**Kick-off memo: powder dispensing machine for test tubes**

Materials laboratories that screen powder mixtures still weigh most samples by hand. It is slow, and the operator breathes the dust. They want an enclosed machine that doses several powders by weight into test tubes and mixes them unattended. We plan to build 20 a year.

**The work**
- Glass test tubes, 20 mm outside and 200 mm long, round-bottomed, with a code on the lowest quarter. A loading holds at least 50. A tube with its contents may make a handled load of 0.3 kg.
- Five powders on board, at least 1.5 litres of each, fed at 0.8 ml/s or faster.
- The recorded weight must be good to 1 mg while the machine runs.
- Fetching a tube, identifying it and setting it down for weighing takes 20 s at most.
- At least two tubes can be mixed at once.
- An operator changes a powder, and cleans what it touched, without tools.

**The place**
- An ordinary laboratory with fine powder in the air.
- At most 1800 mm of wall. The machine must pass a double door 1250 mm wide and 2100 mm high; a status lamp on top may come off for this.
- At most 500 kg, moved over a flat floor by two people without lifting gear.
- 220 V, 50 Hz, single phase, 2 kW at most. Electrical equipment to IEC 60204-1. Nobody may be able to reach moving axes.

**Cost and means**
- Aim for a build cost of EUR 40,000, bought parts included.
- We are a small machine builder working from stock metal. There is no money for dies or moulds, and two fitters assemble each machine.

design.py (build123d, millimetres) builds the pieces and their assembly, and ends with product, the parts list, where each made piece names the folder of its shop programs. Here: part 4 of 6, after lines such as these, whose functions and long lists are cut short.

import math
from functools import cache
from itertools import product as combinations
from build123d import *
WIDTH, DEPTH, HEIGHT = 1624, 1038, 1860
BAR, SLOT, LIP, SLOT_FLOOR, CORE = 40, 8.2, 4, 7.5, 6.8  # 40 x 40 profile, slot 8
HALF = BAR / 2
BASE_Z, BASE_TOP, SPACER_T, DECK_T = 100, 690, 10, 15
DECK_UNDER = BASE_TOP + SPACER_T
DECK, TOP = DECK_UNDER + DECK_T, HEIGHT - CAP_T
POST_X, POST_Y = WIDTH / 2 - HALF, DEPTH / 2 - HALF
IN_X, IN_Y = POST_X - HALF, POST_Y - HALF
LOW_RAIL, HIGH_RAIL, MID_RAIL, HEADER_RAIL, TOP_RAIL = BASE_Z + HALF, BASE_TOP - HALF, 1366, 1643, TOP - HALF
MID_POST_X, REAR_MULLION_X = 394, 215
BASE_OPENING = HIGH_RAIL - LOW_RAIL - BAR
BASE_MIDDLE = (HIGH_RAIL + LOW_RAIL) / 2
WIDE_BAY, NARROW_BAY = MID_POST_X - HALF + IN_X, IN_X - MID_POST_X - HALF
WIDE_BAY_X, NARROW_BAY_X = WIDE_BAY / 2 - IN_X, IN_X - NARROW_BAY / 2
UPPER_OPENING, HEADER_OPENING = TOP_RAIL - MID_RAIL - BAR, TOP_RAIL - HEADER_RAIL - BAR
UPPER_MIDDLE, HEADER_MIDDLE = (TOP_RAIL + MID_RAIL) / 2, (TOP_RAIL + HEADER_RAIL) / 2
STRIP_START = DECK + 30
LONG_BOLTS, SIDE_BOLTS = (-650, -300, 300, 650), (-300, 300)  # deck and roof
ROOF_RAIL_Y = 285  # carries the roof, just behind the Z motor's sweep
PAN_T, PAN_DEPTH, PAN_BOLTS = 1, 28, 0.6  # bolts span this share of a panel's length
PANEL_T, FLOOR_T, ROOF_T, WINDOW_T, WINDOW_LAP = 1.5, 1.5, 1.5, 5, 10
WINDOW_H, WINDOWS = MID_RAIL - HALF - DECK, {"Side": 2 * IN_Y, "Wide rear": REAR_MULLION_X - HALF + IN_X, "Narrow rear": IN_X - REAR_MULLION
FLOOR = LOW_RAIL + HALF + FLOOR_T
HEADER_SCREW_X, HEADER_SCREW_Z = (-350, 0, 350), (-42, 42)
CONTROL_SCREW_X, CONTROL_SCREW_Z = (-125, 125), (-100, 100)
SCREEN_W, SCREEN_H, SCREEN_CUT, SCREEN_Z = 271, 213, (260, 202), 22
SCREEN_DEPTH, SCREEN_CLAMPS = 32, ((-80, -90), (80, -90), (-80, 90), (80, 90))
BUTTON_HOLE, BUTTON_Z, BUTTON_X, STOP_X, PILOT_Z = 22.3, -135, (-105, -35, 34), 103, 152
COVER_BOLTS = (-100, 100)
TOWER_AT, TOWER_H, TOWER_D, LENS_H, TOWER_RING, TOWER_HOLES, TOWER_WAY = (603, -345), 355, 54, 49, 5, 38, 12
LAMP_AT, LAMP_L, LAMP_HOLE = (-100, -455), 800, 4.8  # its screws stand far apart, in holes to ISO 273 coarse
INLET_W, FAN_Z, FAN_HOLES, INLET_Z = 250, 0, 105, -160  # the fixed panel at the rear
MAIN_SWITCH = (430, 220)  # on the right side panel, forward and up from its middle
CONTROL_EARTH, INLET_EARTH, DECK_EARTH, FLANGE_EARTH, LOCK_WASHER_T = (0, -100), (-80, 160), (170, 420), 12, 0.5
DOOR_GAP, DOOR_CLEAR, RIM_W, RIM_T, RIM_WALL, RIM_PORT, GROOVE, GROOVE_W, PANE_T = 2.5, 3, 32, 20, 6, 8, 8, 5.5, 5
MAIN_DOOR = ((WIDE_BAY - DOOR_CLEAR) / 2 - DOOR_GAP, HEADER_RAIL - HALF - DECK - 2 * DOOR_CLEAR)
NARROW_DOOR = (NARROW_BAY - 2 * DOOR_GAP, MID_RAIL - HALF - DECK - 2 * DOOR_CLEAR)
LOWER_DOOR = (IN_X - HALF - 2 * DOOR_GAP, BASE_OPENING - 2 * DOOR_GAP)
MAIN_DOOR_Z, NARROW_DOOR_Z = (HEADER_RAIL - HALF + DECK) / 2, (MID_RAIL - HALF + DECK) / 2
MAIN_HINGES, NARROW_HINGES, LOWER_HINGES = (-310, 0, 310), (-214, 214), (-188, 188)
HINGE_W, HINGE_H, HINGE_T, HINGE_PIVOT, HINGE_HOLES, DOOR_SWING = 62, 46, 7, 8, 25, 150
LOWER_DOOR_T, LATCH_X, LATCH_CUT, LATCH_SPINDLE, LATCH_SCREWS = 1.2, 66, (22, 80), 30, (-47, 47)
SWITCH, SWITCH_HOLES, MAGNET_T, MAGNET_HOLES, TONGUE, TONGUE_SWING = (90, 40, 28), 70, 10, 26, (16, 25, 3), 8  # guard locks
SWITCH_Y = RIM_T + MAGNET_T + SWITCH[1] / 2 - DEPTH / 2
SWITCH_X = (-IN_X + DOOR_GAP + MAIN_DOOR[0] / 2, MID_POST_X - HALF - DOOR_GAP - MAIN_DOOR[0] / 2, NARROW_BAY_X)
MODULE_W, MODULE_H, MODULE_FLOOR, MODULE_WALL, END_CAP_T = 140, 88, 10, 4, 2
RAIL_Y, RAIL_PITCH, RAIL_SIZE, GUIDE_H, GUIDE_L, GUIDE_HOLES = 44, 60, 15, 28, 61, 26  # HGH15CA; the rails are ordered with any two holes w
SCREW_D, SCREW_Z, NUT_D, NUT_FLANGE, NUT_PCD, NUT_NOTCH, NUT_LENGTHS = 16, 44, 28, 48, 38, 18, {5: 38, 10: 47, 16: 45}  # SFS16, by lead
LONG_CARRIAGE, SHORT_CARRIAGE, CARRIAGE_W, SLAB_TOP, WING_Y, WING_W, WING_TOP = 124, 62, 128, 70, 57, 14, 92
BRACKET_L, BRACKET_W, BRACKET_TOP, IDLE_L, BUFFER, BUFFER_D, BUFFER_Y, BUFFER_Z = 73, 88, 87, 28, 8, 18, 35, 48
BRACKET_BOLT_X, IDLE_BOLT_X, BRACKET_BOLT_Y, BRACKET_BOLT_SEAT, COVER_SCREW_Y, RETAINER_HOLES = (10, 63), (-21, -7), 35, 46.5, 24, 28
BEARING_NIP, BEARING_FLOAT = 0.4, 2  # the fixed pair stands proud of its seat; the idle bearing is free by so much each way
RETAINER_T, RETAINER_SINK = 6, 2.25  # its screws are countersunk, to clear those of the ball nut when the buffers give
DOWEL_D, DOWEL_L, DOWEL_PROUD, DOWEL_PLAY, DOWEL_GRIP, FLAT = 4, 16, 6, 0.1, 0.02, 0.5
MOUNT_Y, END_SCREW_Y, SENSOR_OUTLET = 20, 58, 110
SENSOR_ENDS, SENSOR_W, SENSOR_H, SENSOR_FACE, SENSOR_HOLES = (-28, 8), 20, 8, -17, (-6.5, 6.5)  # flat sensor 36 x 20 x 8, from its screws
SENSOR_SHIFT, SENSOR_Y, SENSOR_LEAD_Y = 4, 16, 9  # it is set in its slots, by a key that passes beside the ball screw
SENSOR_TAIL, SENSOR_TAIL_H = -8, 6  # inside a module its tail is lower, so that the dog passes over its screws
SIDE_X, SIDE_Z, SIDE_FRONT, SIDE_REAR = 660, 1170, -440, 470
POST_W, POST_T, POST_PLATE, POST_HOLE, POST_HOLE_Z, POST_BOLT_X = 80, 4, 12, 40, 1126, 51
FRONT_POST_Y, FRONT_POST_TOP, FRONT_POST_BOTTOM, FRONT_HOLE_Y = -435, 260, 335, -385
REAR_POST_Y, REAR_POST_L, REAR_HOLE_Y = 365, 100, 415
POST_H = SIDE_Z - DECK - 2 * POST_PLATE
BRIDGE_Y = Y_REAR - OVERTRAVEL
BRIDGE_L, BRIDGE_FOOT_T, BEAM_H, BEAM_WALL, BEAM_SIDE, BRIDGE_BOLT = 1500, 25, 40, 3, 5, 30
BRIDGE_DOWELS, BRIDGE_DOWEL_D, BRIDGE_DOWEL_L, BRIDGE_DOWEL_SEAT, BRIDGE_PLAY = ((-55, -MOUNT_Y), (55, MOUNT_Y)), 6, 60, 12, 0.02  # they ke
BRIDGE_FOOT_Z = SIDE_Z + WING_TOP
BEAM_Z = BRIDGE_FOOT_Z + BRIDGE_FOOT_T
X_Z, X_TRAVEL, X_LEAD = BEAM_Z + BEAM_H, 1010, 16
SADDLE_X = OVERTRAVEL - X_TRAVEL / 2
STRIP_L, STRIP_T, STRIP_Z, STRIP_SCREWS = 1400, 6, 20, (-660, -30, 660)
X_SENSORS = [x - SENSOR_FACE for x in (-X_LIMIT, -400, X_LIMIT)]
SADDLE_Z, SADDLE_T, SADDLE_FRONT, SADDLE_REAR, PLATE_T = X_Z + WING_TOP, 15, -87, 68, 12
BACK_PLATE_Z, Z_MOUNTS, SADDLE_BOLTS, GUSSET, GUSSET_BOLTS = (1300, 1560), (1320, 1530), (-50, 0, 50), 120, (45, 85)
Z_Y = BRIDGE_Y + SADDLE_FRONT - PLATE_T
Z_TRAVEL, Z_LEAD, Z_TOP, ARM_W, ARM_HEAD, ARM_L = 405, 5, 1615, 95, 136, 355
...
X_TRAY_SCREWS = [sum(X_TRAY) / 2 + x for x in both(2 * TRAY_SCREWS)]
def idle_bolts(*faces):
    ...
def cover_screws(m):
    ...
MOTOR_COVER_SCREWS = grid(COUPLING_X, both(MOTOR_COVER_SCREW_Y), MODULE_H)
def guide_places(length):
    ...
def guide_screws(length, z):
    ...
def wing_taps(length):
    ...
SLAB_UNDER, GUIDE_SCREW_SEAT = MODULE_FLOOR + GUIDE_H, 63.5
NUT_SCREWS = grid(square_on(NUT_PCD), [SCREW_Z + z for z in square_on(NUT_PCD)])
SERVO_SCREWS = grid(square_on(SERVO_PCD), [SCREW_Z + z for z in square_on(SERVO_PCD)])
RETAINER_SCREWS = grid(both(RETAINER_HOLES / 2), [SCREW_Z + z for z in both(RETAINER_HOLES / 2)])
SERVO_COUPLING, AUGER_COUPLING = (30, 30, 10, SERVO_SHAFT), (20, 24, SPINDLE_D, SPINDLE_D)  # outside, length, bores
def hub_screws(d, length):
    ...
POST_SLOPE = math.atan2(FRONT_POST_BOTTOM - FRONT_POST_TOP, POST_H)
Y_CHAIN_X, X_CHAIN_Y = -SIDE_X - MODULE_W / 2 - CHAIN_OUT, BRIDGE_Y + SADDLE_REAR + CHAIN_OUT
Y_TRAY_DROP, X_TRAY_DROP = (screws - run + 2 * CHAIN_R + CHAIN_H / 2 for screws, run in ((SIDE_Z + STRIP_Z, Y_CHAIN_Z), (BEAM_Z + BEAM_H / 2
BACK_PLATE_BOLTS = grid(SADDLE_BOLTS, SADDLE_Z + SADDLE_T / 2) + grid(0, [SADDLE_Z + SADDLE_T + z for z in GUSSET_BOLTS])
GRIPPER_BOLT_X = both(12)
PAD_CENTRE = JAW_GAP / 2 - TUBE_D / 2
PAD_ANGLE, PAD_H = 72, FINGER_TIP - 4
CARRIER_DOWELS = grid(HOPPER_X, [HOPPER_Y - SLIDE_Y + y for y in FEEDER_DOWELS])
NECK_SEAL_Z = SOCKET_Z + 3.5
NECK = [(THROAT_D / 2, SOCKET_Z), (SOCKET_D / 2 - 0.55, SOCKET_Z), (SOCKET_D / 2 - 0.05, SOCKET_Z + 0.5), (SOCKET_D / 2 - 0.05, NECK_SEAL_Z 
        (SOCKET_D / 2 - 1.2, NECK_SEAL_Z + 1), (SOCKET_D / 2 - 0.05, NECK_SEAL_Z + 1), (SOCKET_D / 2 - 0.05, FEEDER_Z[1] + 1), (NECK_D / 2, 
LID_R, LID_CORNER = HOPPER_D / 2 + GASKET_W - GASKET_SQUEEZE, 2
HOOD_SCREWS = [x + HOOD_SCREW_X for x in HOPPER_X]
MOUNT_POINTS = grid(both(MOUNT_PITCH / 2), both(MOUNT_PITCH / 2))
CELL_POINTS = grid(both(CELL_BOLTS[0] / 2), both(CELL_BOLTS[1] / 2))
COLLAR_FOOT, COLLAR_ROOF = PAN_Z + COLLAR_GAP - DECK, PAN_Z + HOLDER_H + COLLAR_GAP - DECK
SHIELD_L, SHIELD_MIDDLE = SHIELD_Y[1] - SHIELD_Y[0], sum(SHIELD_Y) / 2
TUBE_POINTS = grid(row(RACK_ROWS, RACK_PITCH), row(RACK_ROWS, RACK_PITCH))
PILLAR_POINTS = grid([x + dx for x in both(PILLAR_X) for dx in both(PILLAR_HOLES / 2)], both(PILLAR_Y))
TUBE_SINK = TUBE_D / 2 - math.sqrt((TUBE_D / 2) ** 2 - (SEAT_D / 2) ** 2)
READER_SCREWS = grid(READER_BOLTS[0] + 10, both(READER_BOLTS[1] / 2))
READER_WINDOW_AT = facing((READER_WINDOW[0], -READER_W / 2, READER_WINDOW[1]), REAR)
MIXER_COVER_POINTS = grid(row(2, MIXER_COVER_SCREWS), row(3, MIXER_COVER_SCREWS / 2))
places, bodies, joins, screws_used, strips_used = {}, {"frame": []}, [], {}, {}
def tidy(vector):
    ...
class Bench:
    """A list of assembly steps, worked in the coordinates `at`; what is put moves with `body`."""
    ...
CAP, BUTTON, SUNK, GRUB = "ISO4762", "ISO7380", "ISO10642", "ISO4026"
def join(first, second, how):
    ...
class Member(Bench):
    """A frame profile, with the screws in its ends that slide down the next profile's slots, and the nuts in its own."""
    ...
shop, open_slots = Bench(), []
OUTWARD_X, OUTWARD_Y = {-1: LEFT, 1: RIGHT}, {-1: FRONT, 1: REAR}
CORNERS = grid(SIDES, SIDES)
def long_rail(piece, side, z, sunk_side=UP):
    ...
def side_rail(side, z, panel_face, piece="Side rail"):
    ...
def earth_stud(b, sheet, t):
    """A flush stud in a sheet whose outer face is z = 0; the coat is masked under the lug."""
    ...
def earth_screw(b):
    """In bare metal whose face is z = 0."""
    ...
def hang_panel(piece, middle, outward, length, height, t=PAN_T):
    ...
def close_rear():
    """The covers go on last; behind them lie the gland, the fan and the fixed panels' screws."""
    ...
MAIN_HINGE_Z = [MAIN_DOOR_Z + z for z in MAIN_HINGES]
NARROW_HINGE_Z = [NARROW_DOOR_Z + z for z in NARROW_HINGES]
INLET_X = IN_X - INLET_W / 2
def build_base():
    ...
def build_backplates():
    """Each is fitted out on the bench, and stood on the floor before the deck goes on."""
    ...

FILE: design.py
def build_balance():
    """The slab is levelled by the nuts on its four studs."""
    b, top = shop.aside(Pos(DOSE_X, DOSE_Y, FLOOR)), STAND_T + LEG_L
    foot = b.put("Stand foot")
    legs = b.put("Stand leg", grid(both(STAND_LEGS / 2), both(STAND_LEGS / 2), STAND_T))
    join(legs, [foot, b.put("Stand top", (0, 0, top))], "weld")  # MIG fillets
    slab = shop.aside(Pos(DOSE_X, DOSE_Y, SLAB_Z))
    slab.put("Granite slab")
    slab.put("Rubber mount", level(MOUNT_POINTS, -MOUNT_H), DOWN)
    slab.put("Levelling stud", level(MOUNT_POINTS, MOUNT_THREAD - MOUNT_H), DOWN, 12)
    slab.put("Nut M8", level(MOUNT_POINTS, -MOUNT_H - LEVEL_GAP), DOWN, 35)
    slab.put("Weighing module", (0, 0, SLAB_T))
    slab.put("Weighing pan", (0, 0, SLAB_T + CELL_H), along_with=True)
    slab.screws(CAP, 5, 16, level(CELL_POINTS, SLAB_T + 6))
    room = slab.on(Pos(0, 0, SLAB_T))
    room.put("Housing stud", level(HOUSING_TIES, HOUSING_STUD - HOUSING_STUD_IN), UP, 15)  # locked in the slab
    wall = room.put("Housing back", way=REAR, travel=HOUSING[1] / 2 + HOUSING_LAP)
    join(room.put("Housing grommet", facing((0, HOUSING[1] / 2, CELL_PLUG_Z), REAR), REAR, 10), wall, "snap")
    room.put("Balance housing", way=FRONT, travel=HOUSING[1] / 2 + HOUSING_LAP)
    lid = room.put("Housing lid", (0, 0, HOUSING_H), UP, 20)
    join(room.put("Collar grommet", (0, 0, HOUSING_H + HOUSING_LID_T), UP, 10), lid, "snap")
    room.put("Knurled nut", level(HOUSING_TIES, HOUSING_H + HOUSING_LID_T), UP, 15)
    b.add(slab)
    b.put("Nut M8", [facing(p, DOWN) for p in level(MOUNT_POINTS, top)], DOWN, 25)
    shop.add(b, UP, BASE_OPENING + BAR)
    shop.screws(CAP, 8, 16, level(near((DOSE_X, DOSE_Y), STAND_BOLT_POINTS), FLOOR + STAND_T), then=(400, 0, 0))


def stop_button(b, point):
    b.put("Stop collar", point, UP, 45)
    b.put("Stop mushroom", point, along_with=True)


def build_deck():
    """The upper posts and the small fixtures are screwed on from below, before the deck is lowered on to the base."""
    shop.put("Long spacer", grid(0, both(POST_Y), BASE_TOP))
    shop.put("Side spacer", [Pos(x, 0, BASE_TOP) * Rot(0, 0, 90) for x in both(POST_X)])
    b, posts = shop.aside(), {}
    deck = b.put("Deck", (0, 0, DECK_UNDER))
    for piece, (*_, points) in CABLE_SEALS.items():
        join(b.put(piece, level(points, DECK_UNDER), DOWN, 20), deck, "press")
    earth_screw(b.on(facing((*DECK_EARTH, DECK_UNDER), DOWN, RIGHT)))
    b.put("Duct hanger", level(HANGERS, DECK_UNDER), DOWN, 10)
    cable_clip(b.on(facing((*IONISER_CLIP, DECK_UNDER), DOWN, REAR)))
    for sx, sy in CORNERS:
        post = posts[sx, sy] = Member("Upper post", (sx * POST_X, sy * POST_Y, DECK), UP, TOP - DECK, end_screws=False)
        hinges = () if sy > 0 else MAIN_HINGE_Z if sx < 0 else NARROW_HINGE_Z
        if hinges:
            post.nuts("Hinge nut", hinges, FRONT)
        post.strips(OUTWARD_Y[sy], hinges, STRIP_START)
        post.strips(OUTWARD_X[sx], (), STRIP_START)
        b.add(post)
    post = posts["mid"] = Member("Mid post", (*MULLIONS[0], DECK), UP, TOP_RAIL - HALF - DECK, end_screws=False)
    post.nuts("Hinge nut", MAIN_HINGE_Z, FRONT)
    post.strips(FRONT, MAIN_HINGE_Z, STRIP_START)
    b.add(post)
    post = Member("Rear mullion", (*MULLIONS[1], DECK), UP, MID_RAIL - HALF - DECK, end_screws=False)
    post.strips(REAR, (), STRIP_START)
    b.add(post)
    b.screws(CAP, 8, 30, level(UPPER_POSTS + MULLIONS, DECK_UNDER), DOWN)
    for side in SIDES:
        at = Pos(side * CURTAIN_X, CURTAIN_Y, DECK) * Rot(0, 0, 90 + 90 * side)
        b.put("Curtain bar", at)
        for piece in ("Curtain window", "Curtain cap"):
            b.put(piece, at, along_with=True)
    reader = b.aside(Pos(*READER_AT, DECK))
    reader.put("Reader post")
    reader.put("Reader plate", (0, 0, READER_H))
    reader.screws(BUTTON, 6, 16, [(0, 0, READER_H + READER_PLATE[2])])
    reader.put("Code reader", (0, 0, READER_H + READER_PLATE[2]))
    reader.put("Reader window", Pos(0, 0, READER_H + READER_PLATE[2]) * READER_WINDOW_AT, along_with=True)
    reader.screws(BUTTON, 4, 12, level(READER_SCREWS, READER_H), DOWN)
    b.add(reader)
    b.screws(CAP, 6, 25, level([READER_AT] + grid(both(CURTAIN_X), CURTAIN_Y), DECK_UNDER), DOWN)
    b.put("Sensor block", (*SENSOR_AT, DECK))
    b.put("Tube sensor", (*SENSOR_AT, DECK + SENSOR_BLOCK[2]))
    b.screws(CAP, 4, 100, level(near(SENSOR_AT, grid(SENSOR_BOLTS, 0)), DECK_UNDER), DOWN)
    b.put("Stop box", (*STOP_BOX_AT, DECK))
    b.screws(CAP, 4, 25, level(near(STOP_BOX_AT, grid(STOP_BOX_BOLTS, 0)), DECK_UNDER), DOWN)
    stop_button(b, (*STOP_BOX_AT, DECK + STOP_BOX))
    legs = [x + dx for x in MIXER_X for dx in TABLE_LEG_X]
    b.put("Table leg", grid(legs, MIXER_Y + TABLE_Y, DECK))
    b.screws(CAP, 5, 25, grid(legs, [MIXER_Y + TABLE_Y + y for y in TABLE_BOLTS], DECK_UNDER), DOWN)
    shop.add(b, UP, 100)
    shop.screws(CAP, 8, 25, level(RIM_BOLTS, DECK - 9))
    shop.screws(CAP, 5, 16, level(BACKPLATE_BOLTS, DECK - 5.5))
    shop.screws(BUTTON, 4, 8, level(HANGERS, DECK_DUCT_Z), DOWN)
    shop.put("Door switch", grid(SWITCH_X, SWITCH_Y, DECK))
    shop.screws(CAP, 4, 30, grid([x + dx for x in SWITCH_X for dx in both(SWITCH_HOLES / 2)], SWITCH_Y, DECK + SWITCH[2] - 8))
    return posts


axes, stops, couples, drives = [], [], [], []
Y_AT, X_AT = facing((-SIDE_X, Y_BRACKET, SIDE_Z), UP, FRONT), facing((X_BRACKET, BRIDGE_Y, X_Z), UP, LEFT)
Z_AT, SLIDE_AT = facing((SADDLE_X, Z_Y, Z_BRACKET), FRONT, UP), facing((SLIDE_BRACKET, SLIDE_Y, DECK), UP, LEFT)
CARRIAGES = {"Y": "Long carriage", "X": "Long carriage", "Z": "Short carriage", "Slide": "Slide carriage"}


def buffer_pair(b, block_name, way):
    names = b.put("Buffer", [facing(p, way) for p in grid(0, both(BUFFER_Y), BUFFER_Z)], way)
    join(names, block_name, "glue")
    return names[0]


def tighten_hub(b, sizes, hub, screw_length):
    d, length, *bores = sizes
    b.screws(GRUB, 4, screw_length, [(bores[hub] / 2 - FLAT + screw_length, 0, hub_screws(d, length)[hub][2])], RIGHT)


def build_spindle(b, name, m, at, moving, watts):
    """Ball screw, carriage, both bearing blocks and the motor, built aside."""
    spin, axis = f"{moving} screw", Pos(0, 0, SCREW_Z)
    group, face = b.aside(), at + m.carriage / 2 - NUT_NOTCH
    shaft = group.put(f"{name} ball screw", axis, body=spin)
    ball_nut_name = group.put(f"{name} ball nut", (face, 0, SCREW_Z), body=moving, along_with=True)
    slab = group.put(CARRIAGES[name], (at, 0, 0), LEFT, m.run + at + m.carriage, moving)
    group.on(body=moving).screws(CAP, 5, 20, [(face + 10, y, z) for y, z in NUT_SCREWS], RIGHT)
    fixed = group.aside()
    bracket = fixed.put("Motor bracket")
    for x in (16, 8):
        fixed.bearing(7001, (x - BEARING_NIP, 0, SCREW_Z), LEFT, 20, spin)  # back to back; the retainer clamps the outer rings, and the locknut the inner ones
    fixed.put("Bearing retainer", facing((-BEARING_NIP, 0, SCREW_Z), LEFT), LEFT)
    fixed.screws(SUNK, 4, 14, [(-RETAINER_T - BEARING_NIP, y, z) for y, z in RETAINER_SCREWS], LEFT)
    buffers = [buffer_pair(fixed, bracket, LEFT)]
    group.add(fixed, RIGHT, 50)
    group.put("Locknut", facing((16 - BEARING_NIP, 0, SCREW_Z), RIGHT), RIGHT, 62, spin)
    clutch = group.on(facing((28, 0, SCREW_Z), RIGHT, UP), spin)
    clutch.put("Servo coupling", travel=50)
    motor = group.put(f"Servo {watts}", (BRACKET_L, 0, SCREW_Z), RIGHT, 35)
    rotor = group.put(f"Servo {watts} rotor", (BRACKET_L, 0, SCREW_Z), body=spin, along_with=True)
    for hub in (0, 1):
        tighten_hub(clutch, SERVO_COUPLING, hub, 8)
    group.screws(CAP, 5, 16, [(BRACKET_L + 7, y, z) for y, z in SERVO_SCREWS], RIGHT)
    idle = group.aside(Pos(-m.run, 0, 0))
    idle_block = idle.put("Idle block")
    _, inner = idle.bearing(6000, (-8 - BEARING_FLOAT, 0, SCREW_Z), RIGHT, 14, spin)  # its outer ring floats
    buffers.append(buffer_pair(idle, idle_block, RIGHT))
    join(inner, shaft, "press")  # a k5 seat, drawn at its nominal size
    group.add(idle, LEFT, 20)
    b.add(group, UP, MODULE_H)
    b.screws(CAP, 6, 45, level(grid(BRACKET_BOLT_X, both(BRACKET_BOLT_Y)) + idle_bolts(-m.run), BRACKET_BOLT_SEAT))
    return slab, buffers, shaft, ball_nut_name, motor, rotor


def build_module(b, name, m, at, moving, mount_screws, drive=None):
    """drive: the joint's name and direction, the motor, its torque and the axis's speed; a plain guide has none.
    The master rail is pushed against the datum; the other is tightened screw by screw as the carriage passes, and so is the guide's base as the bridge passes."""
    wing = SLIDE_WING_Y if name == "Slide" else WING_Y
    b.put(f"{name} base" if drive else "Guide base")
    for length, mounts in mount_screws:
        b.screws(CAP, 6, length, grid(mounts, both(MOUNT_Y), MODULE_FLOOR - 6.5))
    b.put(f"{name} rail", grid(0, both(RAIL_Y), MODULE_FLOOR))
    b.screws(CAP, 4, 16, grid(m.rail_holes, both(RAIL_Y), MODULE_FLOOR + RAIL_SIZE - 5.3))
    b.put("Guide block", grid([at + x for x in guide_places(m.carriage)], both(RAIL_Y), MODULE_FLOOR), RIGHT, m.carriage - at, moving)
    if drive and name != "X":
        b.put("Inner limit sensor", grid(m.sensors, SENSOR_Y, MODULE_FLOOR))
        b.screws(BUTTON, 3, 10, level(m.sensor_screws, MODULE_FLOOR + SENSOR_TAIL_H))
    if drive:
        joint, direction, watts, torque, speed = drive
        slab, buffers, shaft, ball_nut_name, motor, rotor = build_spindle(b, name, m, at, moving, watts)
        sense = round(b.way(RIGHT).dot(Vector(direction)))
        ends = [sense * (u - at) for u in (-m.carriage / 2 - BUFFER, m.carriage / 2 + BUFFER - m.run)]
        thrust = round(2000 * math.pi * torque * 0.9 / m.lead, -1)
        axes.append({"name": joint, "type": "slide", "on": b.body, "moves": moving, "at": tidy(b.point((at, 0, SCREW_Z))), "axis": direction, "range": sorted(ends)})
        axes.append({"name": f"{joint} screw", "type": "hinge", "on": b.body, "moves": f"{moving} screw", "at": tidy(b.point((8, 0, SCREW_Z))), "axis": direction})
        stops.extend({"joint": joint, "at": end, "between": [slab, buffer]} for end, buffer in zip(ends, buffers))
        couples.append({"follows": f"{joint} screw", "drive": joint, "ratio": -360 / m.lead, "between": [shaft, ball_nut_name], "unit": True})
        drives.append({"joint": joint, "by": [motor, rotor], "rated": thrust, "peak": 3 * thrust, "speed": speed, "brake": "brake" in watts})
    else:
        slab = b.put("Long carriage", (at, 0, 0), UP, MODULE_H, moving)
        b.put("Idle block", grid((-m.run, IDLE_L), 0, 0), UP, MODULE_H)
        b.screws(CAP, 6, 45, level(idle_bolts(-m.run, IDLE_L), BRACKET_BOLT_SEAT))
    b.on(Pos(at, 0, 0), moving).screws(CAP, 4, 30, guide_screws(m.carriage, GUIDE_SCREW_SEAT))
    join(b.put("Carriage dowel", grid(at, both(wing), WING_TOP + DOWEL_PROUD - DOWEL_L), UP, DOWEL_L, moving), slab, "press")
    b.put(f"{name} cover")
    b.screws(BUTTON, 4, 8, cover_screws(m))
    if m.end == X_OVERHANG:
        b.put("Slide motor cover" if name == "Slide" else "Motor cover")
        b.screws(BUTTON, 4, 8, MOTOR_COVER_SCREWS)
    for x, way, along in ((m.start, LEFT, FRONT), (m.end, RIGHT, REAR))[:1 + (m.end > BRACKET_L)]:
        cap = b.on(facing((x, 0, 0), way, along))
        cap.put("End cap", travel=10)
        cap.screws(BUTTON, 4, 8, grid(both(END_SCREW_Y), MODULE_FLOOR / 2, END_CAP_T))


def fit_chain_end(b, kind, sheet=None, length=8):
    """Its screws go into tapped holes, or through a sheet of that thickness into nuts."""
    b.put(f"{kind} chain end", travel=25)
    b.screws(BUTTON, 4, length, grid(CHAIN_SCREWS, 0, CHAIN_FLOOR))
    if sheet:
        b.put("Nut M4", [facing(p, DOWN) for p in grid(CHAIN_SCREWS, 0, -sheet)], DOWN, 8)


def on_shelf(way):
    """Where a chain's end stands on a loop bracket, with its links leaving that way."""
    return facing((0, CHAIN_OUT, SHELF_Z), UP, way) * Pos(-sum(CHAIN_SCREWS) / 2, 0, 0)


def loop_bracket(b, kind, way):
    b.put("Loop bracket", way=REAR, travel=10)
    b.screws(BUTTON, 4, 8, grid(LOOP_BRACKET_HOLES, LOOP_BRACKET_T, 0), REAR)
    fit_chain_end(b.on(on_shelf(way)), kind, LOOP_BRACKET_T)


Y_LOOP_AT = facing((-SIDE_X - MODULE_W / 2, BRIDGE_Y, LOOP_Z), UP, REAR)
X_LOOP_AT = Pos(SADDLE_X, BRIDGE_Y + SADDLE_REAR, SADDLE_Z + SADDLE_LOOP_Z)
SLIDE_LOOP_AT = Pos(ROW_X + CARRIER_LOOP_X, CARRIER_Y[1], CARRIER_Z + PLATE_T / 2)
# Each drag chain: its width, and the body and place of its fixed and its moving end
CHAINS = {"Y": ("Wide", "frame", facing((Y_CHAIN_X, Y_CHAIN_END, SIDE_Z + STRIP_Z - Y_TRAY_DROP), UP, FRONT), "bridge", Y_LOOP_AT * on_shelf(LEFT)),
          "X": ("Narrow", "bridge", Pos(X_CHAIN_END, X_CHAIN_Y, BEAM_Z + BEAM_H / 2 - X_TRAY_DROP), "saddle", X_LOOP_AT * on_shelf(RIGHT)),
          "Z": ("Narrow", "saddle", facing((SADDLE_X + Z_CHAIN_X, Z_Y, Z_CHAIN_END), FRONT, UP), "arm", facing((SADDLE_X + Z_CHAIN_X, Z_Y - WING_TOP - PLATE_T, ARM_Z + ARM_CHAIN_END), FRONT, UP)),
          "Slide": ("Wide", "frame", facing((SLIDE_CHAIN_END, SLIDE_CHAIN_Y, DECK + TRAY_T), UP, LEFT), "hopper row", SLIDE_LOOP_AT * on_shelf(LEFT))}


def anchor_chain(name, sheet=None, length=8):
    kind, body, place, *_ = CHAINS[name]
    fit_chain_end(shop.on(place, body), kind, sheet, length)


def cable_clip(b):
    b.put("Cable clip", travel=10)
    b.screws(BUTTON, 4, 8, [(0, 0, CLIP_T)])

def build_shutter(b, number):
    """The solenoid draws the shutter back only while its outlet stands over the tube."""
    moving, (front, rear), tip = f"shutter {number}", SHUTTER_Y, SOLENOID_Y - PLUNGER_OUT
    coil = b.put("Solenoid", (ROD_X, SOLENOID_Y, 0), LEFT, 10)
    plunger = b.put("Plunger", (ROD_X, SOLENOID_Y, 0), body=moving, along_with=True)
    b.screws(BUTTON, 3, 8, [(-FEEDER_W / 2 - 2, y, z) for y, z in SOLENOID_SCREWS], LEFT)
    slide = b.on(body=moving)
    slide.put("Shutter rod", facing((ROD_X, tip + 10, 0), REAR), FRONT, 15)
    slide.put("Nut M4", facing((ROD_X, rear, 0), REAR), FRONT, 40)
    slide.put("Shutter", facing((0, front, 0), REAR, RIGHT), FRONT, 40)
    slide.put("Nut M4", facing((ROD_X, front, 0), FRONT), FRONT, 10)
    axes.append({"name": moving, "type": "slide", "on": "hopper row", "moves": moving, "at": tidy(b.point((ROD_X, SOLENOID_Y, 0))), "axis": REAR, "range": [0, SHUTTER_STROKE]})
    drives.append({"joint": moving, "by": [coil, plunger], "rated": 5, "peak": 15, "speed": 150})


def build_feeder(row_bench, number, x):
    spin, b = f"auger {number}", row_bench.aside(Pos(x, 0, 0))
    body = b.put("Feeder body")
    join(b.put("Feed tube", way=FRONT, travel=25), body, "press")
    join(b.put("Lip seal", facing((0, SEAL_Y, 0), REAR), REAR, 25), body, "press")
    spindle = b.aside()
    shaft = spindle.put("Auger spindle", facing(ORIGIN[0], REAR, UP), body=spin)
    join(spindle.put("Auger clip", facing((0, BEARING_Y - 0.9, 0), REAR, RIGHT), LEFT, 15, spin), shaft, "snap")
    for y in (BEARING_Y, BEARING_Y + 7):
        _, inner = spindle.bearing(608, (0, y, 0), REAR, 35, spin)
        join(inner, shaft, "press")  # a k5 seat, drawn at its nominal size
    b.add(spindle, REAR, 40)
    b.put("Feeder retainer", facing((0, FEEDER_Y[1], 0), REAR, RIGHT), REAR, 20)
    b.screws(BUTTON, 3, 8, grid(both(FEEDER_RETAINER_HOLES / 2), FEEDER_Y[1] + 2, 0), REAR)
    clutch = b.on(facing((0, SPINDLE_END - 11.5, 0), REAR, UP), spin)
    clutch.put("Auger coupling", travel=20)
    tighten_hub(clutch, AUGER_COUPLING, 0, 6)
    build_shutter(b, number)
    b.put("Auger shaft", facing(ORIGIN[0], REAR, UP), FRONT, AUGER_Y[1] - FEED_TUBE_Y[0] + 5, spin)
    b.put("End plug", facing((0, FEED_TUBE_Y[0], 0), REAR, UP), FRONT, 25)
    b.put("Thumb screw", (0, PLUG_SCREW_Y, FEED_TUBE_D / 2), UP, 10)
    row_bench.add(b)
    here = row_bench.on(Pos(x, 0, 0))
    here.screws(CAP, 5, 55, level(FEEDER_BOLTS, FEEDER_Z[1] - 6))
    drive = here.aside()
    drive.put("Gearmotor bracket")
    motor = drive.put("Gearmotor", (0, GEARBOX_Y, 0), REAR, 25)
    output = drive.put("Gearmotor shaft", (0, GEARBOX_Y, 0), body=spin, along_with=True)
    drive.screws(CAP, 3, 8, grid(square_on(GEARBOX_PCD), GEARBOX_Y - GEAR_BRACKET_T, square_on(GEARBOX_PCD)), FRONT)
    here.add(drive, REAR, 40)
    here.screws(CAP, 5, 12, grid(both(GEAR_BRACKET_BOLTS[0]), GEAR_BRACKET_BOLTS[1], FEEDER_Z[0] + GEAR_BRACKET_T))
    tighten_hub(Bench(clutch.at, spin, here.steps), AUGER_COUPLING, 1, 6)
    hopper, barrel_z = here.aside(), NECK_TOP + CONE_H + CONE_RIM
    neck = hopper.put("Hopper neck")
    cone = hopper.put("Hopper cone", (0, 0, NECK_TOP))
    barrel = hopper.put("Hopper barrel", (0, 0, barrel_z))
    join(cone, [neck, barrel], "weld")  # TIG, ground flush
    join(hopper.put("Vibrator", (0, 0, VIBRATOR_Z), DOWN, 45), neck, "clamp")
    hopper.put("Neck seal", (0, 0, NECK_SEAL_Z), DOWN, 10)
    here.add(hopper, UP, 20)
    here.put("Thumb screw", facing((NECK[2][0] + THUMB_L, 0, THUMB_Z), RIGHT), RIGHT, 10)
    lid = here.aside(Pos(0, 0, barrel_z + BARREL_H + LID_T))
    top = lid.put("Hopper lid", Rot(180, 0, 0))
    join(lid.put("Lid gasket", (0, 0, -LID_T - LID_CORNER - 1 - GASKET_T), DOWN, 12), top, "glue")
    lid.put("Lid knob")
    lid.screws(BUTTON, 5, 8, [(0, 0, -LID_T)], DOWN)
    join(lid.put("Filler cap", (*FILLER_AT, 0), UP, 10), top, "snap")
    here.add(lid, UP, 15)
    join(top, barrel, "rests")  # the foam also grips the barrel, with some 20 N
    axes.append({"name": f"feed {number}", "type": "hinge", "on": "hopper row", "moves": spin, "at": tidy(here.point((0, BEARING_Y + 7, 0))), "axis": REAR})
    drives.append({"joint": f"feed {number}", "by": [motor, output], "rated": 1.3, "peak": 1.8, "speed": 720})


def build_hopper_row():
    build_module(shop.on(SLIDE_AT), "Slide", SLIDE_MODULE, SLIDE_BRACKET - ROW_X, "hopper row",
                 [(16, SLIDE_MODULE.mounts)], ("hopper slide", RIGHT, "400 W", 1.27, 100))
    b = shop.on(Pos(ROW_X, SLIDE_Y, CARRIER_Z), "hopper row")
    carrier = b.put("Carrier")
    join(b.put("Feeder dowel", level(CARRIER_DOWELS, PLATE_T + DOWEL_PROUD - DOWEL_L)), carrier, "press")
    b.screws(CAP, 6, 16, grid(wing_taps(LONG_CARRIAGE), both(SLIDE_WING_Y), PLATE_T - 6.5))
    shop.put("Slide tray", (0, SLIDE_CHAIN_Y, DECK))
    shop.screws(BUTTON, 4, 12, level(SLIDE_TRAY_SCREWS[:1], DECK + TRAY_T))
    anchor_chain("Slide", length=12)
    loop_bracket(shop.on(SLIDE_LOOP_AT, "hopper row"), "Wide", LEFT)
    b = shop.on(Pos(ROW_X, HOPPER_Y, AUGER_Z), "hopper row")
    for number, x in enumerate(HOPPER_X, 1):
        build_feeder(b, number, x)
    b.put("Feeder hood", way=FRONT, travel=45, then=(0, 0, 60))
    b.screws(BUTTON, 4, 8, grid(HOOD_SCREWS, FEEDER_Y[0] - HOOD_T, HOOD_SCREW_Z), FRONT)


def grommets(b, y, walls):
    for side, wall in zip(SIDES, walls):
        join(b.put("Grommet", facing((side * POST_W / 2, y, POST_HOLE_Z - DECK), OUTWARD_X[side]), OUTWARD_X[side], 10), wall, "snap")


def build_gantry_posts(side):
    """TIG-welded boxes."""
    b, head = shop.aside(Pos(side * SIDE_X, 0, DECK)), (0, 0, POST_PLATE + POST_H)
    foot = b.put("Front post foot")
    face = b.put("Front post face", facing((0, FRONT_POST_Y + POST_T, POST_PLATE), FRONT, RIGHT))
    walls = b.put("Front post side", [facing((x, FRONT_POST_Y, POST_PLATE), RIGHT, REAR) for x in (-POST_W / 2, POST_W / 2 - POST_T)])
    lean = Pos(0, FRONT_POST_Y + FRONT_POST_BOTTOM, POST_PLATE) * Rot(90 + math.degrees(POST_SLOPE), 0, 0) * Pos(0, POST_T * math.tan(POST_SLOPE), 0)
    rear = b.put("Front post back", lean, REAR)
    top = b.put("Front post head", head)
    join(walls, [foot, face, rear, top], "weld")
    grommets(b, FRONT_HOLE_Y, walls)
    shop.add(b)
    b = shop.aside(Pos(side * SIDE_X, 0, DECK))
    foot = b.put("Rear post foot")
    tube = b.put("Rear post", (0, REAR_POST_Y + REAR_POST_L / 2, POST_PLATE))
    join(tube, [foot, b.put("Rear post head", head)], "weld")
    grommets(b, REAR_HOLE_Y, [tube, tube])
    shop.add(b)
    shop.screws(CAP, 8, 25, [(x, y, DECK + POST_PLATE) for x, y in POST_BOLTS if x * side > 0])


def build_gripper(arm):
    b = arm.aside(Pos(SADDLE_X, GRIPPER_Y, GRIPPER_Z))
    case = b.put("Gripper body")
    jaws = [b.put("Gripper jaw", Rot(0, 0, turn), body=body, along_with=True) for turn, body in ((0, "right jaw"), (180, "left jaw"))]
    pinion = b.put("Gripper pinion", (0, 0, GRIPPER_H - 17.9), body="gripper pinion", along_with=True)
    for turn, body in ((0, "right jaw"), (180, "left jaw")):
        side = b.on(Rot(0, 0, turn), body)
        finger = side.aside()
        metal = finger.put("Finger")
        join(finger.put("Finger pad", Pos(PAD_CENTRE, 0, FINGER_Z - FINGER_TIP + 1) * Rot(0, 0, -PAD_ANGLE / 2), LEFT, 10), metal, "glue")
        side.add(finger, DOWN, 30)
        side.screws(CAP, 4, 20, grid(JAW_X + JAW_T - 5, 0, FINGER_BOLTS), RIGHT)
    arm.add(b, FRONT)
    arm.on(Pos(SADDLE_X, GRIPPER_Y, GRIPPER_Z)).screws(CAP, 4, 40, grid(GRIPPER_BOLT_X, 10 - GRIPPER_D / 2, GRIPPER_BOLTS), FRONT)
    for name, body, way in (("grip", "right jaw", LEFT), ("grip left", "left jaw", RIGHT)):
        axes.append({"name": name, "type": "slide", "on": "arm", "moves": body, "at": tidy(b.point((0, 0, JAW_RODS[0][1]))), "axis": way, "range": [-JAW_OPEN, JAW_SHUT]})
    axes.append({"name": "grip pinion", "type": "hinge", "on": "arm", "moves": "gripper pinion", "at": tidy(b.point((0, 0, JAW_RODS[0][1]))), "axis": DOWN})
    couples.append({"follows": "grip pinion", "drive": "grip", "ratio": math.degrees(1 / 5), "between": [pinion, jaws[0]], "unit": True})
    couples.append({"follows": "grip left", "drive": "grip pinion", "ratio": math.radians(5), "between": [jaws[1], pinion], "unit": True})
    stops.append({"joint": "grip", "at": JAW_SHUT, "between": [jaws[0], case]})
    drives.append({"joint": "grip", "by": [case, pinion], "rated": 30, "peak": 40, "speed": 30, "brake": True})


def build_gantry():
    for side in SIDES:
        build_gantry_posts(side)
        build_module(shop.on(Pos((side + 1) * SIDE_X, 0, 0) * Y_AT), "Y", Y_MODULE, Y_BRACKET - BRIDGE_Y, "bridge",
                     [(16, Y_MODULE.mounts)], ("Y", REAR, "200 W", 0.64, 300) if side < 0 else None)
        b = shop.on(Pos(side * SIDE_X, BRIDGE_Y, BRIDGE_FOOT_Z), "bridge")
        foot = b.put("Bridge foot")
        b.screws(CAP, 6, 30, grid(both(WING_Y), wing_taps(LONG_CARRIAGE), BRIDGE_FOOT_T - 6.5))
        join(b.put("Bridge dowel", level(BRIDGE_DOWELS, BRIDGE_FOOT_T - BRIDGE_DOWEL_SEAT), UP, 20), foot, "press")
    b = shop.on(facing((-SIDE_X - MODULE_W / 2, 0, SIDE_Z + STRIP_Z), UP, REAR))
    b.put("Y tray", way=REAR)
    b.screws(BUTTON, 4, 6, grid(Y_TRAY_SCREWS, TRAY_T, 0), REAR)
    anchor_chain("Y", TRAY_T)
    bridge = shop.on(body="bridge")
    loop_bracket(bridge.on(Y_LOOP_AT), "Wide", LEFT)
    bridge.put("Bridge beam", (0, BRIDGE_Y, BEAM_Z), UP, BRIDGE_DOWEL_L)
    build_module(bridge.on(X_AT), "X", X_MODULE, X_BRACKET - SADDLE_X, "saddle",
                 [(55, X_MODULE.mounts[:4]), (16, X_MODULE.mounts[4:])], ("X", RIGHT, "400 W", 1.27, 300))
    b = bridge.on(Pos(0, BRIDGE_Y + MODULE_W / 2, BEAM_Z + BEAM_H / 2))
    b.put("X tray", way=REAR, travel=10)
    b.screws(BUTTON, 4, 6, grid(X_TRAY_SCREWS, TRAY_T, 0), REAR)
    anchor_chain("X", TRAY_T)
    b = bridge.on(facing((0, BRIDGE_Y - MODULE_W / 2, X_Z + STRIP_Z), FRONT, RIGHT))
    b.put("Sensor strip")
    b.screws(BUTTON, 4, 10, grid(STRIP_SCREWS, 0, STRIP_T))
    b.put("Limit sensor", grid(X_SENSORS, 0, STRIP_T))
    b.screws(BUTTON, 3, 12, grid(X_SENSORS, SENSOR_HOLES, STRIP_T + SENSOR_H))
    saddle = shop.on(body="saddle")
    b = saddle.aside(Pos(SADDLE_X, BRIDGE_Y, SADDLE_Z))
    b.put("Saddle")
    b.put("Gusset", facing((0, SADDLE_FRONT, SADDLE_T), RIGHT, REAR))
    b.screws(CAP, 6, 20, grid(0, [SADDLE_FRONT + y for y in GUSSET_BOLTS], 6.5), DOWN)
    saddle.add(b)
    saddle.on(b.at).screws(CAP, 6, 20, grid(wing_taps(LONG_CARRIAGE), both(WING_Y), SADDLE_T - 6.5))
    loop_bracket(saddle.on(X_LOOP_AT), "Narrow", RIGHT)
    b = saddle.on(facing((SADDLE_X, Z_Y, 0), FRONT, RIGHT))
    b.put("Back plate")
    b.screws(CAP, 6, 20, level(BACK_PLATE_BOLTS, -6.5))
    anchor_chain("Z", length=10)
    build_module(saddle.on(Z_AT), "Z", Z_MODULE, ARM_Z - Z_BRACKET, "arm",
                 [(14, Z_MODULE.mounts)], ("Z", UP, "200 W brake", 0.64, 150))
    arm = shop.on(body="arm")
    b = arm.on(facing((SADDLE_X, Z_Y - WING_TOP, ARM_Z), FRONT, RIGHT))
    b.put("Arm")
    b.screws(CAP, 6, 16, grid(both(WING_Y), wing_taps(SHORT_CARRIAGE), PLATE_T - 6.5))
    fit_chain_end(arm.on(CHAINS["Z"][-1]), "Narrow", length=10)
    for y in ARM_CLIPS:
        cable_clip(b.on(facing((-ARM_W / 2, y, PLATE_T / 2), LEFT, UP)))
    build_gripper(arm)


def build_fixtures():
    b = shop.on(Pos(DOSE_X, SHIELD_MIDDLE, DECK))
    tray = b.aside()
    sheet, wall = tray.put("Spill tray"), SHIELD_T + SPILL_T - SHIELD_L / 2
    join(tray.put("Clinch nut M4", [facing(p, REAR) for p in grid(SHIELD_SCREWS, wall, SHIELD_SCREW_Z)], REAR, 10), sheet, "press")
    b.add(tray)
    b.put("Ioniser", (0, IONISER_Y - SHIELD_MIDDLE, SPILL_T))
    b.screws(CAP, 4, 16, grid(IONISER_BOLTS, IONISER_Y - SHIELD_MIDDLE, SPILL_T + 4))
    holder = shop.put("Tube holder", (DOSE_X, DOSE_Y, PAN_Z), UP, DECK - PAN_Z + 10)
    join(holder, "Weighing pan-1", "rests")
    guard = shop.aside(Pos(DOSE_X, DOSE_Y, DECK))
    collar = guard.put("Balance collar")
    guard.put("Collar seal", (0, 0, COLLAR_SEAL_Z), DOWN, -COLLAR_FOOT)
    shop.add(guard, UP, PAN_Z + HOLDER_H - DECK - COLLAR_FOOT + 10)
    join(collar, sheet, "rests")
    b.put("Draught shield", Pos(0, 0, SHIELD_H) * Rot(0, 180, 0), UP, SHIELD_H)
    b.screws(BUTTON, 4, 6, grid(SHIELD_SCREWS, -SHIELD_L / 2, SHIELD_SCREW_Z), FRONT)
    b = shop.on(Pos(*RACK_AT, DECK))
    nest = b.put("Rack nest")
    b.screws(CAP, 6, 16, grid(both(NEST_BOLTS / 2), both(NEST_BOLTS / 2), NEST_T - 6.5))
    join(b.put("Rack dowel", level(RACK_PINS, 0)), nest, "press")
    rack = b.aside(Pos(0, 0, NEST_T))
    base = rack.put("Rack base")
    rack.put("Rack pillar", grid(both(PILLAR_X), both(PILLAR_Y), RACK_BASE_T))
    rack.screws(CAP, 4, 20, level(PILLAR_POINTS, 5), DOWN)
    rack.put("Rack top", (0, 0, RACK_BASE_T + PILLAR_H))
    rack.screws(BUTTON, 4, 16, level(PILLAR_POINTS, RACK_BASE_T + PILLAR_H + RACK_TOP_T))
    b.add(rack)
    join(base, nest, "rests")
    join(b.put("Test tube", level(TUBE_POINTS, NEST_T + RACK_BASE_T - TUBE_SINK), UP, PILLAR_H + 20), base, "rests")
    for number, x in enumerate(MIXER_X, 1):
        b = shop.on(Pos(x, MIXER_Y, DECK))
        motor = b.put("Mixer motor")
        rotor = b.put("Mixer rotor", body=f"mixer rotor {number}", along_with=True)
        b.put("Mixer cup", (ORBIT, 0, CUP_Z), body=f"mixer cup {number}", along_with=True)
        b.screws(CAP, 5, 16, grid(MIXER_BOLTS, 0, 4))
        b.put("Mixer housing", travel=90)
        front = b.on(facing((0, -MIXER / 2, MIXER_H / 2), FRONT, RIGHT))
        front.put("Mixer cover", travel=10)
        front.screws(BUTTON, 3, 6, level(MIXER_COVER_POINTS, MIXER_COVER_T))
        b.put("Mixer top", (0, 0, MIXER_H))
        b.screws(CAP, 6, 130, level(MIXER_TIES, MIXER_H + MIXER_TOP_T - 5))
        table, moving = b.aside(Pos(0, TABLE_Y, TABLE_H + TABLE_T)), f"steady {number}"
        table.put("Table top", (0, 0, -TABLE_T))
        case = table.put("Steady body")
        slide = table.put("Steady table", body=moving, along_with=True)
        table.screws(CAP, 5, 20, grid(0, STEADY_BOLTS, -TABLE_T), DOWN)
        table.put("Steady fork", (0, 0, STEADY_H), body=moving)
        table.on(body=moving).screws(CAP, 4, 16, grid(FORK_BOLTS, FORK_BOLT_Y, STEADY_H + FORK_T))
        b.add(table)
        b.screws(CAP, 5, 20, grid(TABLE_LEG_X, [TABLE_Y + y for y in TABLE_BOLTS], TABLE_H + TABLE_T))
        axes.append({"name": f"mix {number}", "type": "hinge", "on": "frame", "moves": f"mixer rotor {number}", "at": tidy(b.point((0, 0, 45))), "axis": UP})
        axes.append({"name": f"cup {number}", "type": "hinge", "on": f"mixer rotor {number}", "moves": f"mixer cup {number}", "at": tidy(b.point((ORBIT, 0, CUP_Z + 3))), "axis": UP})
        axes.append({"name": f"steady {number}", "type": "slide", "on": "frame", "moves": moving, "at": tidy(table.point((0, 0, 23))), "axis": FRONT, "range": [0, STEADY_TRAVEL]})
        drives.append({"joint": f"mix {number}", "by": [motor, rotor], "rated": 0.06, "peak": 0.18, "speed": 12000})
        drives.append({"joint": f"steady {number}", "by": [case, slide], "rated": 20, "peak": 30, "speed": 50})


CONTROL_AT = facing((NARROW_BAY_X, -DEPTH / 2, UPPER_MIDDLE), FRONT, RIGHT)


def control_panel():
    b = shop.aside(CONTROL_AT)
    earth_stud(b.on(facing((*CONTROL_EARTH, 0), DOWN, RIGHT)), b.put("Control panel"), PANEL_T)
    b.put("Screen case", (0, SCREEN_Z, 0))
    for piece in ("Screen surround", "Screen glass"):
        b.put(piece, (0, SCREEN_Z, 0), along_with=True)
    b.put("Screen clamp", [Pos(x, SCREEN_Z + y, -SCREEN_DEPTH) * Rot(0, 0, 180 * (y < 0)) for x, y in SCREEN_CLAMPS], DOWN)
    b.screws(BUTTON, 4, 10, level(near((0, SCREEN_Z), SCREEN_CLAMPS), -SCREEN_DEPTH - 3), DOWN)
    b.put("Green button", grid(BUTTON_X[::2], BUTTON_Z, 0), UP, 45)
    b.put("Red button", [(BUTTON_X[1], BUTTON_Z, 0), (0, PILOT_Z, 0)], UP, 45)
    stop_button(b, (STOP_X, BUTTON_Z, 0))
    b.put("Ring nut", grid((*BUTTON_X, STOP_X), BUTTON_Z, -PANEL_T) + [(0, PILOT_Z, -PANEL_T)], DOWN, 45)
    return b


def roof():
    b = shop.aside(Pos(0, 0, TOP))
    sheet = b.put("Roof")
    join(b.put("Roof grommet", facing((*TOWER_AT, 0), DOWN), DOWN, 10), sheet, "snap")
    tower = b.on(Pos(*TOWER_AT, ROOF_T))
    tower.put("Tower foot")
    tower.put("Tower pole", along_with=True)
    tower.put("Tower socket", (0, 0, LENS_Z), along_with=True)
    for k, colour in enumerate(("Green", "Yellow", "Red")):
        z = LENS_Z + k * (LENS_H + TOWER_RING)
        tower.put(f"{colour} lens", (0, 0, z), along_with=True)
        tower.put("Tower ring", (0, 0, z + LENS_H), along_with=True)
    bolts = grid(both(TOWER_HOLES / 2), both(TOWER_HOLES / 2))
    tower.screws(BUTTON, 4, 12, level(bolts, 5))
    tower.put("Nut M4", [facing(p, DOWN) for p in level(bolts, -ROOF_T)], DOWN, 10)
    b.put("Chamber lamp", (*LAMP_AT, 0), DOWN)
    b.screws(BUTTON, 4, 10, level(near(LAMP_AT, grid(both(LAMP_L / 2 - 50), 0)), ROOF_T))
    return b


def roof_frame():
    """The roof rail's screws slide along the side rails' slots, and are tightened through their key holes."""
    b, slide = shop.aside(), IN_Y - ROOF_RAIL_Y + BAR
    left, right = (side_rail(side, TOP_RAIL, DOWN, "Top side rail") for side in SIDES)
    cross = Member("Roof rail", (-IN_X, ROOF_RAIL_Y, TOP_RAIL), RIGHT, 2 * IN_X)
    for rail, bolts, way in ((left, SIDE_BOLTS, UP), (cross, LONG_BOLTS, REAR), (right, SIDE_BOLTS, FRONT)):
        rail.nuts("Slot nut M6", bolts, UP)
        b.add(rail, way, slide)
    return b

def build_enclosure(posts):
    drop = TOP - DECK + 10
    for kind, place in WINDOW_PLACES:
        b = shop.aside(place)
        b.put(f"{kind} window")
        b.put(f"{kind} window gasket", way=REAR, travel=WINDOW_H + 20)
        shop.add(b, UP, drop)
    drop = TOP - MID_RAIL + 30
    for side in SIDES:
        shop.add(side_rail(side, MID_RAIL, UP), UP, drop)
    rail = long_rail("Rear rail", 1, MID_RAIL)
    rail.nuts("Slot nut M6", panel_bolts(2 * IN_X), UP)
    shop.add(rail, UP, drop)
    shop.screws(CAP, 8, 45, [(*MULLIONS[1], MID_RAIL + SLOT_FLOOR)])
    header_x, control_x = [WIDE_BAY_X + x for x in HEADER_SCREW_X], [NARROW_BAY_X + x for x in CONTROL_SCREW_X]
    cover_x = [NARROW_BAY_X + x for x in COVER_BOLTS]
    rail = Member("Header rail", (-IN_X, -POST_Y, HEADER_RAIL), RIGHT, WIDE_BAY)
    rail.blocks(header_x, UP)
    rail.strips(FRONT)
    shop.add(rail, UP, drop)
    rail = Member("Control rail", (MID_POST_X + HALF, -POST_Y, MID_RAIL), RIGHT, NARROW_BAY)
    rail.blocks(control_x, UP)
    rail.nuts("Slot nut M6", cover_x, REAR)
    rail.strips(FRONT)
    shop.add(rail, UP, drop)
    for post, face in ((posts[-1, -1], RIGHT), (posts["mid"], LEFT)):
        post.blocks([HEADER_MIDDLE + z for z in HEADER_SCREW_Z], face, shop)
    for post, face in ((posts["mid"], RIGHT), (posts[1, -1], LEFT)):
        post.blocks([UPPER_MIDDLE + z for z in CONTROL_SCREW_Z], face, shop)
    for side in SIDES:
        rail = long_rail("Top rail", side, TOP_RAIL)
        rail.nuts("Slot nut M6", LONG_BOLTS, UP)
        if side < 0:
            rail.blocks(header_x + control_x, DOWN)
            rail.nuts("Slot nut M6", cover_x, REAR)
        else:
            rail.nuts("Slot nut M6", panel_bolts(2 * IN_X), DOWN)
        shop.add(rail, UP, 70)
    shop.add(roof_frame(), UP, 50)
    for side in SIDES:
        hang_panel("Upper side panel", (side * WIDTH / 2, 0, UPPER_MIDDLE), OUTWARD_X[side], 2 * IN_Y, UPPER_OPENING)
    shop.screws(CAP, 8, 45, [(*MULLIONS[0], TOP_RAIL + SLOT_FLOOR)])
    hang_panel("Upper rear panel", (0, DEPTH / 2, UPPER_MIDDLE), REAR, 2 * IN_X, UPPER_OPENING, PANEL_T)
    b = shop.on(facing((WIDE_BAY_X, -DEPTH / 2, HEADER_MIDDLE), FRONT, RIGHT))
    b.put("Header panel")
    b.screws(BUTTON, 4, 10, level(HEADER_SCREWS, 0))
    shop.add(control_panel(), FRONT, 50)
    shop.on(CONTROL_AT).screws(BUTTON, 4, 10, level(CONTROL_SCREWS, 0))
    shop.put("Control cover", (NARROW_BAY_X, -IN_Y, UPPER_MIDDLE), REAR)
    shop.screws(BUTTON, 6, 10, grid(cover_x, PAN_T - IN_Y, (MID_RAIL, TOP_RAIL)), REAR, then=(0, 60, 0))
    shop.add(roof())
    shop.screws(BUTTON, 6, 12, level(ROOF_BOLTS, TOP + ROOF_T))
    for corner in CORNERS:
        join(shop.put("Post cap", (corner[0] * POST_X, corner[1] * POST_Y, TOP)), posts[corner].name, "press")  # its peg is ribbed


def hang_door(door, hinges, screw_length, closed, after=None):
    """The door's coordinates: origin on the cabinet's face under the hinge pins, x toward its free edge."""
    for pin in grid(0, -HINGE_PIVOT, hinges):
        leaves = [door.put("Hinge door leaf", pin, FRONT, 10), door.put("Hinge frame leaf", pin, body="frame", along_with=True)]
    door.screws(SUNK, 5, screw_length, grid(HALF, -HINGE_T, hinge_holes(hinges)), FRONT)
    shop.add(door, FRONT, 70)
    shop.on(door.at).screws(SUNK, 5, 16, grid(-HALF, -HINGE_T, hinge_holes(hinges)), FRONT)
    axes.append({"name": door.body, "type": "hinge", "on": "frame", "moves": door.body, "at": tidy(door.point((0, -HINGE_PIVOT, 0))),
                 "axis": tidy(door.way(DOWN)), "range": [0, DOOR_SWING], "holds_by": "hand"} | ({"after": after} if after else {}))  # a guard lock or a cam keeps it shut
    stops.append({"joint": door.body, "at": 0, "between": closed})
    stops.append({"joint": door.body, "at": DOOR_SWING, "between": leaves})


def door_bench(body, x, z, side):
    return shop.aside(Pos(x, -DEPTH / 2, z) * Rot(0, 90 + 90 * side, 0), body)


def build_clear_door(body, kind, size, x, z, side, hinges, switch):
    (width, height), b = size, door_bench(body, x, z, side)
    middle, corners = DOOR_GAP + width / 2, both(height / 2 - RIM_PORT)
    b.put(f"{kind} hinge stile", (DOOR_GAP, 0, 0))
    b.put(f"{kind} door rail", [facing((middle, 0, -height / 2), LEFT, UP), facing((middle, 0, height / 2), RIGHT, DOWN)], RIGHT)
    b.screws(CAP, 6, 40, grid(DOOR_GAP + 6.5, RIM_T / 2, corners), LEFT)
    b.put(f"{kind} pane", facing((middle, RIM_T / 2, 0), FRONT, RIGHT), RIGHT, width)
    b.put(f"{kind} stile", Pos(DOOR_GAP + width, 0, 0) * Rot(0, 180, 0), RIGHT)
    b.screws(CAP, 6, 40, grid(DOOR_GAP + width - 6.5, RIM_T / 2, corners), RIGHT)
    low = side * (height / 2 - HINGE_HOLE_X)
    magnet = b.put("Door magnet", (middle, RIM_T, low), REAR)
    b.screws(CAP, 4, 10, grid(row(2, MAGNET_HOLES, middle), RIM_T + MAGNET_T - 5, low), REAR)
    hang_door(b, hinges, 16, [magnet, f"Door switch-{switch}"])


def build_lower_door(name, side):
    body, handle = f"{name} lower door", f"{name} latch"
    b = door_bench(body, side * IN_X, BASE_MIDDLE, side)
    sheet = b.put("Lower door", facing((DOOR_GAP + LOWER_DOOR[0] / 2, 0, 0), REAR, RIGHT))
    join(b.put("Clinch nut M5", [facing(p, REAR) for p in grid(HALF, LOWER_DOOR_T, hinge_holes(LOWER_HINGES))], REAR), sheet, "press")
    earth_stud(b.on(facing((DOOR_GAP, FLANGE_EARTH, 0), RIGHT, REAR)), sheet, LOWER_DOOR_T)
    latch = Bench(facing((side * LATCH_X, -DEPTH / 2, BASE_MIDDLE), FRONT, RIGHT), body, b.steps)
    lock = [latch.put("Latch body", travel=50), latch.put("Latch handle", (0, LATCH_SPINDLE, 0), body=handle, along_with=True)]
    latch.put("Latch key", (0, -70, 0), along_with=True)
    latch.screws(BUTTON, 4, 6, grid(0, LATCH_SCREWS, -LOWER_DOOR_T), DOWN)
    hang_door(b, LOWER_HINGES, 12, [sheet, "Door stop-1"], {handle: 90})
    shop.on(latch.at).put("Latch cam", Pos(0, LATCH_SPINDLE, 0) * Rot(0, 0, 90 + 90 * side), DOWN, 10, handle)
    axes.append({"name": handle, "type": "hinge", "on": body, "moves": handle, "at": tidy(latch.point((0, LATCH_SPINDLE, 0))), "axis": [0, -side, 0], "range": [0, 90], "holds_by": lock})


def build():
    build_base()
    build_balance()
    build_backplates()
    build_lower_door("left", -1)
    build_lower_door("right", 1)
    posts = build_deck()
    build_fixtures()
    build_hopper_row()
    build_gantry()
    build_enclosure(posts)
    build_clear_door("left door", "Main", MAIN_DOOR, -IN_X, MAIN_DOOR_Z, -1, MAIN_HINGES, 1)
    build_clear_door("right door", "Main", MAIN_DOOR, MID_POST_X - HALF, MAIN_DOOR_Z, 1, MAIN_HINGES, 2)
    build_clear_door("narrow door", "Narrow", NARROW_DOOR, IN_X, NARROW_DOOR_Z, 1, NARROW_HINGES, 3)
    close_rear()
    for piece, place, face, member in open_slots:
        join(shop.put(piece, place, face, 10), member, "snap")


def copies(piece, shape):
    return [place * shape for place in places[piece]]


# ---- Cables

def cable(d, *runs):
    """Each run is a body and its corners, which are rounded; between two runs the cable hangs free."""
    through = []
    for body, corners in zip(runs[::2], runs[1::2]):
        corners = [Vector(p) for p in corners]
        ways = [(b - a).normalized() for a, b in zip(corners, corners[1:])]
        marks = [(corners[0], ways[0])]
        for corner, before, after in zip(corners[1:], ways, ways[1:]):
            lead = 3.4 * d * math.tan(math.radians(before.get_angle(after)) / 2)
            marks += [(corner - before * lead, before), (corner + after * lead, after)]
        through += [[body, tidy(point), tidy(way)] for point, way in marks + [(corners[-1], ways[-1])]]
    return {"d": d, "finish": "green plastic" if d == EARTH_CABLE else "black rubber", "through": through}


UPPER, LOWER, LUG_BARREL = 1, -1, (12, 4.8)
SUPPLY, BUS, SAFETY, LIMITS, MOTOR = 0, 1, 2, 3, -1  # a drive's plugs; only the servo drives have SAFETY and LIMITS
OVER_DUCT = DECK_UNDER - 26  # where a cable crosses from a deck duct to its hole
lanes_taken = []
duct_places = ((PLATE_Y - 12 - 8 * (k // 4 % 4), DUCT_Z - 12 + 8 * (k % 4)) for k in range(1000))


def terminal(unit, side, k):
    x, _, h, d = DIN_UNITS[unit]
    return x + terminal_row(unit)[k], PLATE_Y - d + 20, DIN_Z + side * (h / 4 + 11)


def plug(x, size, k, shift=0, rise=0):
    return x + shift, PLATE_Y - size[2] - 10, DRIVE_Z + plug_row(size)[k] + rise


def on_board(point):
    return BOARD_AT[0] + point[0], PLATE_Y + BACKPLATE_T - STANDOFF_H - BOARD_T, BOARD_AT[1] + point[1]


def before_duct(start, z):
    """From something that faces the front to the wiring duct's mouth."""
    x, face, height = start
    out = min(face - 35, PLATE_Y - DUCT[1] - 45)
    return [start, (x, out, height), (x, out, z)]


def link(d, a, b):
    """Between two things that face the front: straight across if they are neighbours, or else by the duct."""
    if abs(a[0] - b[0]) < 100:
        y = min(a[1], b[1]) - 7 * d
        return cable(d, "frame", [a, (a[0], y, a[2]), (b[0], y, b[2]), b])
    y, z = next(duct_places)
    runs = [before_duct(end, z) + [(end[0], y, z)] for end in (a, b)]
    return cable(d, "frame", runs[0] + runs[1][::-1])


def daisy_chain(d, start, xs, size, k, rise=0):
    """From a terminal to the same plug of each drive in turn."""
    shift = 4 if xs[0] > xs[-1] else -4
    ends = [start, *(plug(x, size, k, dx, rise) for x in xs for dx in (shift, -shift))]
    return [link(d, a, b) for a, b in zip(ends[::2], ends[1::2])]


def up_riser(start, x, y):
    """From a backplate along the wiring duct and up the riser nearest to x, into the next free lane of its deck duct."""
    middle = min(WAY_X, key=lambda way: abs(way - x))
    quarter = (middle, x > middle, y > PLATE_Y)
    layer, k = divmod(lanes_taken.count(quarter), 3)
    lanes_taken.append(quarter)
    lane, z = middle + math.copysign(9 + 7.5 * k, x - middle), DUCT_Z - 2 - 6 * k
    depth = PLATE_Y - 22 - 7 * layer if y > PLATE_Y else PLATE_Y - 55 + 6 * layer
    along = [(start[0], depth, z)] * (abs(start[0] - lane) > 50)
    return before_duct(start, z) + along + [(lane, depth, z), (lane, depth, DECK_DUCT_Z + 7 + 7 * layer)]


def up_to(start, x, y):
    """To the spot under a hole in the deck."""
    *run, (lane, depth, z) = up_riser(start, x, y)
    if DECK_DUCT_Y[0] < y < PLATE_Y:
        return run + [(lane, depth, OVER_DUCT), (x, y, OVER_DUCT)]
    ramp = math.copysign(35, y - PLATE_Y)
    return run + [(lane, depth, z), (lane, y - 2 * ramp, z), (lane, y - ramp, OVER_DUCT), (x, y, OVER_DUCT)]


ISOLATOR_AT = (WIDTH / 2 - 60, -MAIN_SWITCH[0], BASE_MIDDLE + MAIN_SWITCH[1])  # its terminals, which face left


def to_rear(d, start, end, slack=0):
    """Out of a deck duct's end to something on a rear panel that faces the front; slack: how far a loop hangs under it."""
    x, y, z = end
    run, drop = up_riser(start, x, y), DECK_DUCT_Y[1] + 30
    loop = [(x, drop, z - slack), (x, y - 35, z - slack), (x, y - 35, z)] if slack else [(x, drop, z)]
    return cable(d, "frame", run + [(run[-1][0], drop, run[-1][2]), *loop, end])


def to_isolator(d, start, shift, rise=0):
    """Along the wiring duct, out of its right end, and up to the main switch."""
    (x, y, z), (depth, height) = ISOLATOR_AT, next(duct_places)
    turn = [(x - 70, depth, height), (x - 70, y + shift, height), (x - 70, y + shift, z + rise), (x, y + shift, z + rise)]
    return cable(d, "frame", before_duct(start, height) + [(start[0], depth, height)] + turn)


def mains_cables():
    """The supply cable lies on the floor between the gland and the main switch."""
    (x, y, z), inlet, low = ISOLATOR_AT, BASE_MIDDLE + INLET_Z, FLOOR + 5
    return [cable(9, "frame", [(INLET_X, DEPTH / 2 + 32, inlet), (INLET_X, 440, inlet), (INLET_X, 440, low), (x - 52, 300, low), (x - 52, y + 5, low), (x - 52, y + 5, z), (x, y + 5, z)]),
            to_isolator(6, terminal("Breaker", UPPER, 1), -6),
            link(6, terminal("Breaker", LOWER, 0), terminal("Mains filter", LOWER, 2)),
            link(6, terminal("Mains filter", UPPER, 0), terminal("Power supply", UPPER, 3)),
            link(6, terminal("Mains filter", UPPER, 2), terminal("Contactor", LOWER, 1)),
            *daisy_chain(6, terminal("Contactor", UPPER, 0), SERVO_DRIVE_X, SERVO_DRIVE, SUPPLY)]
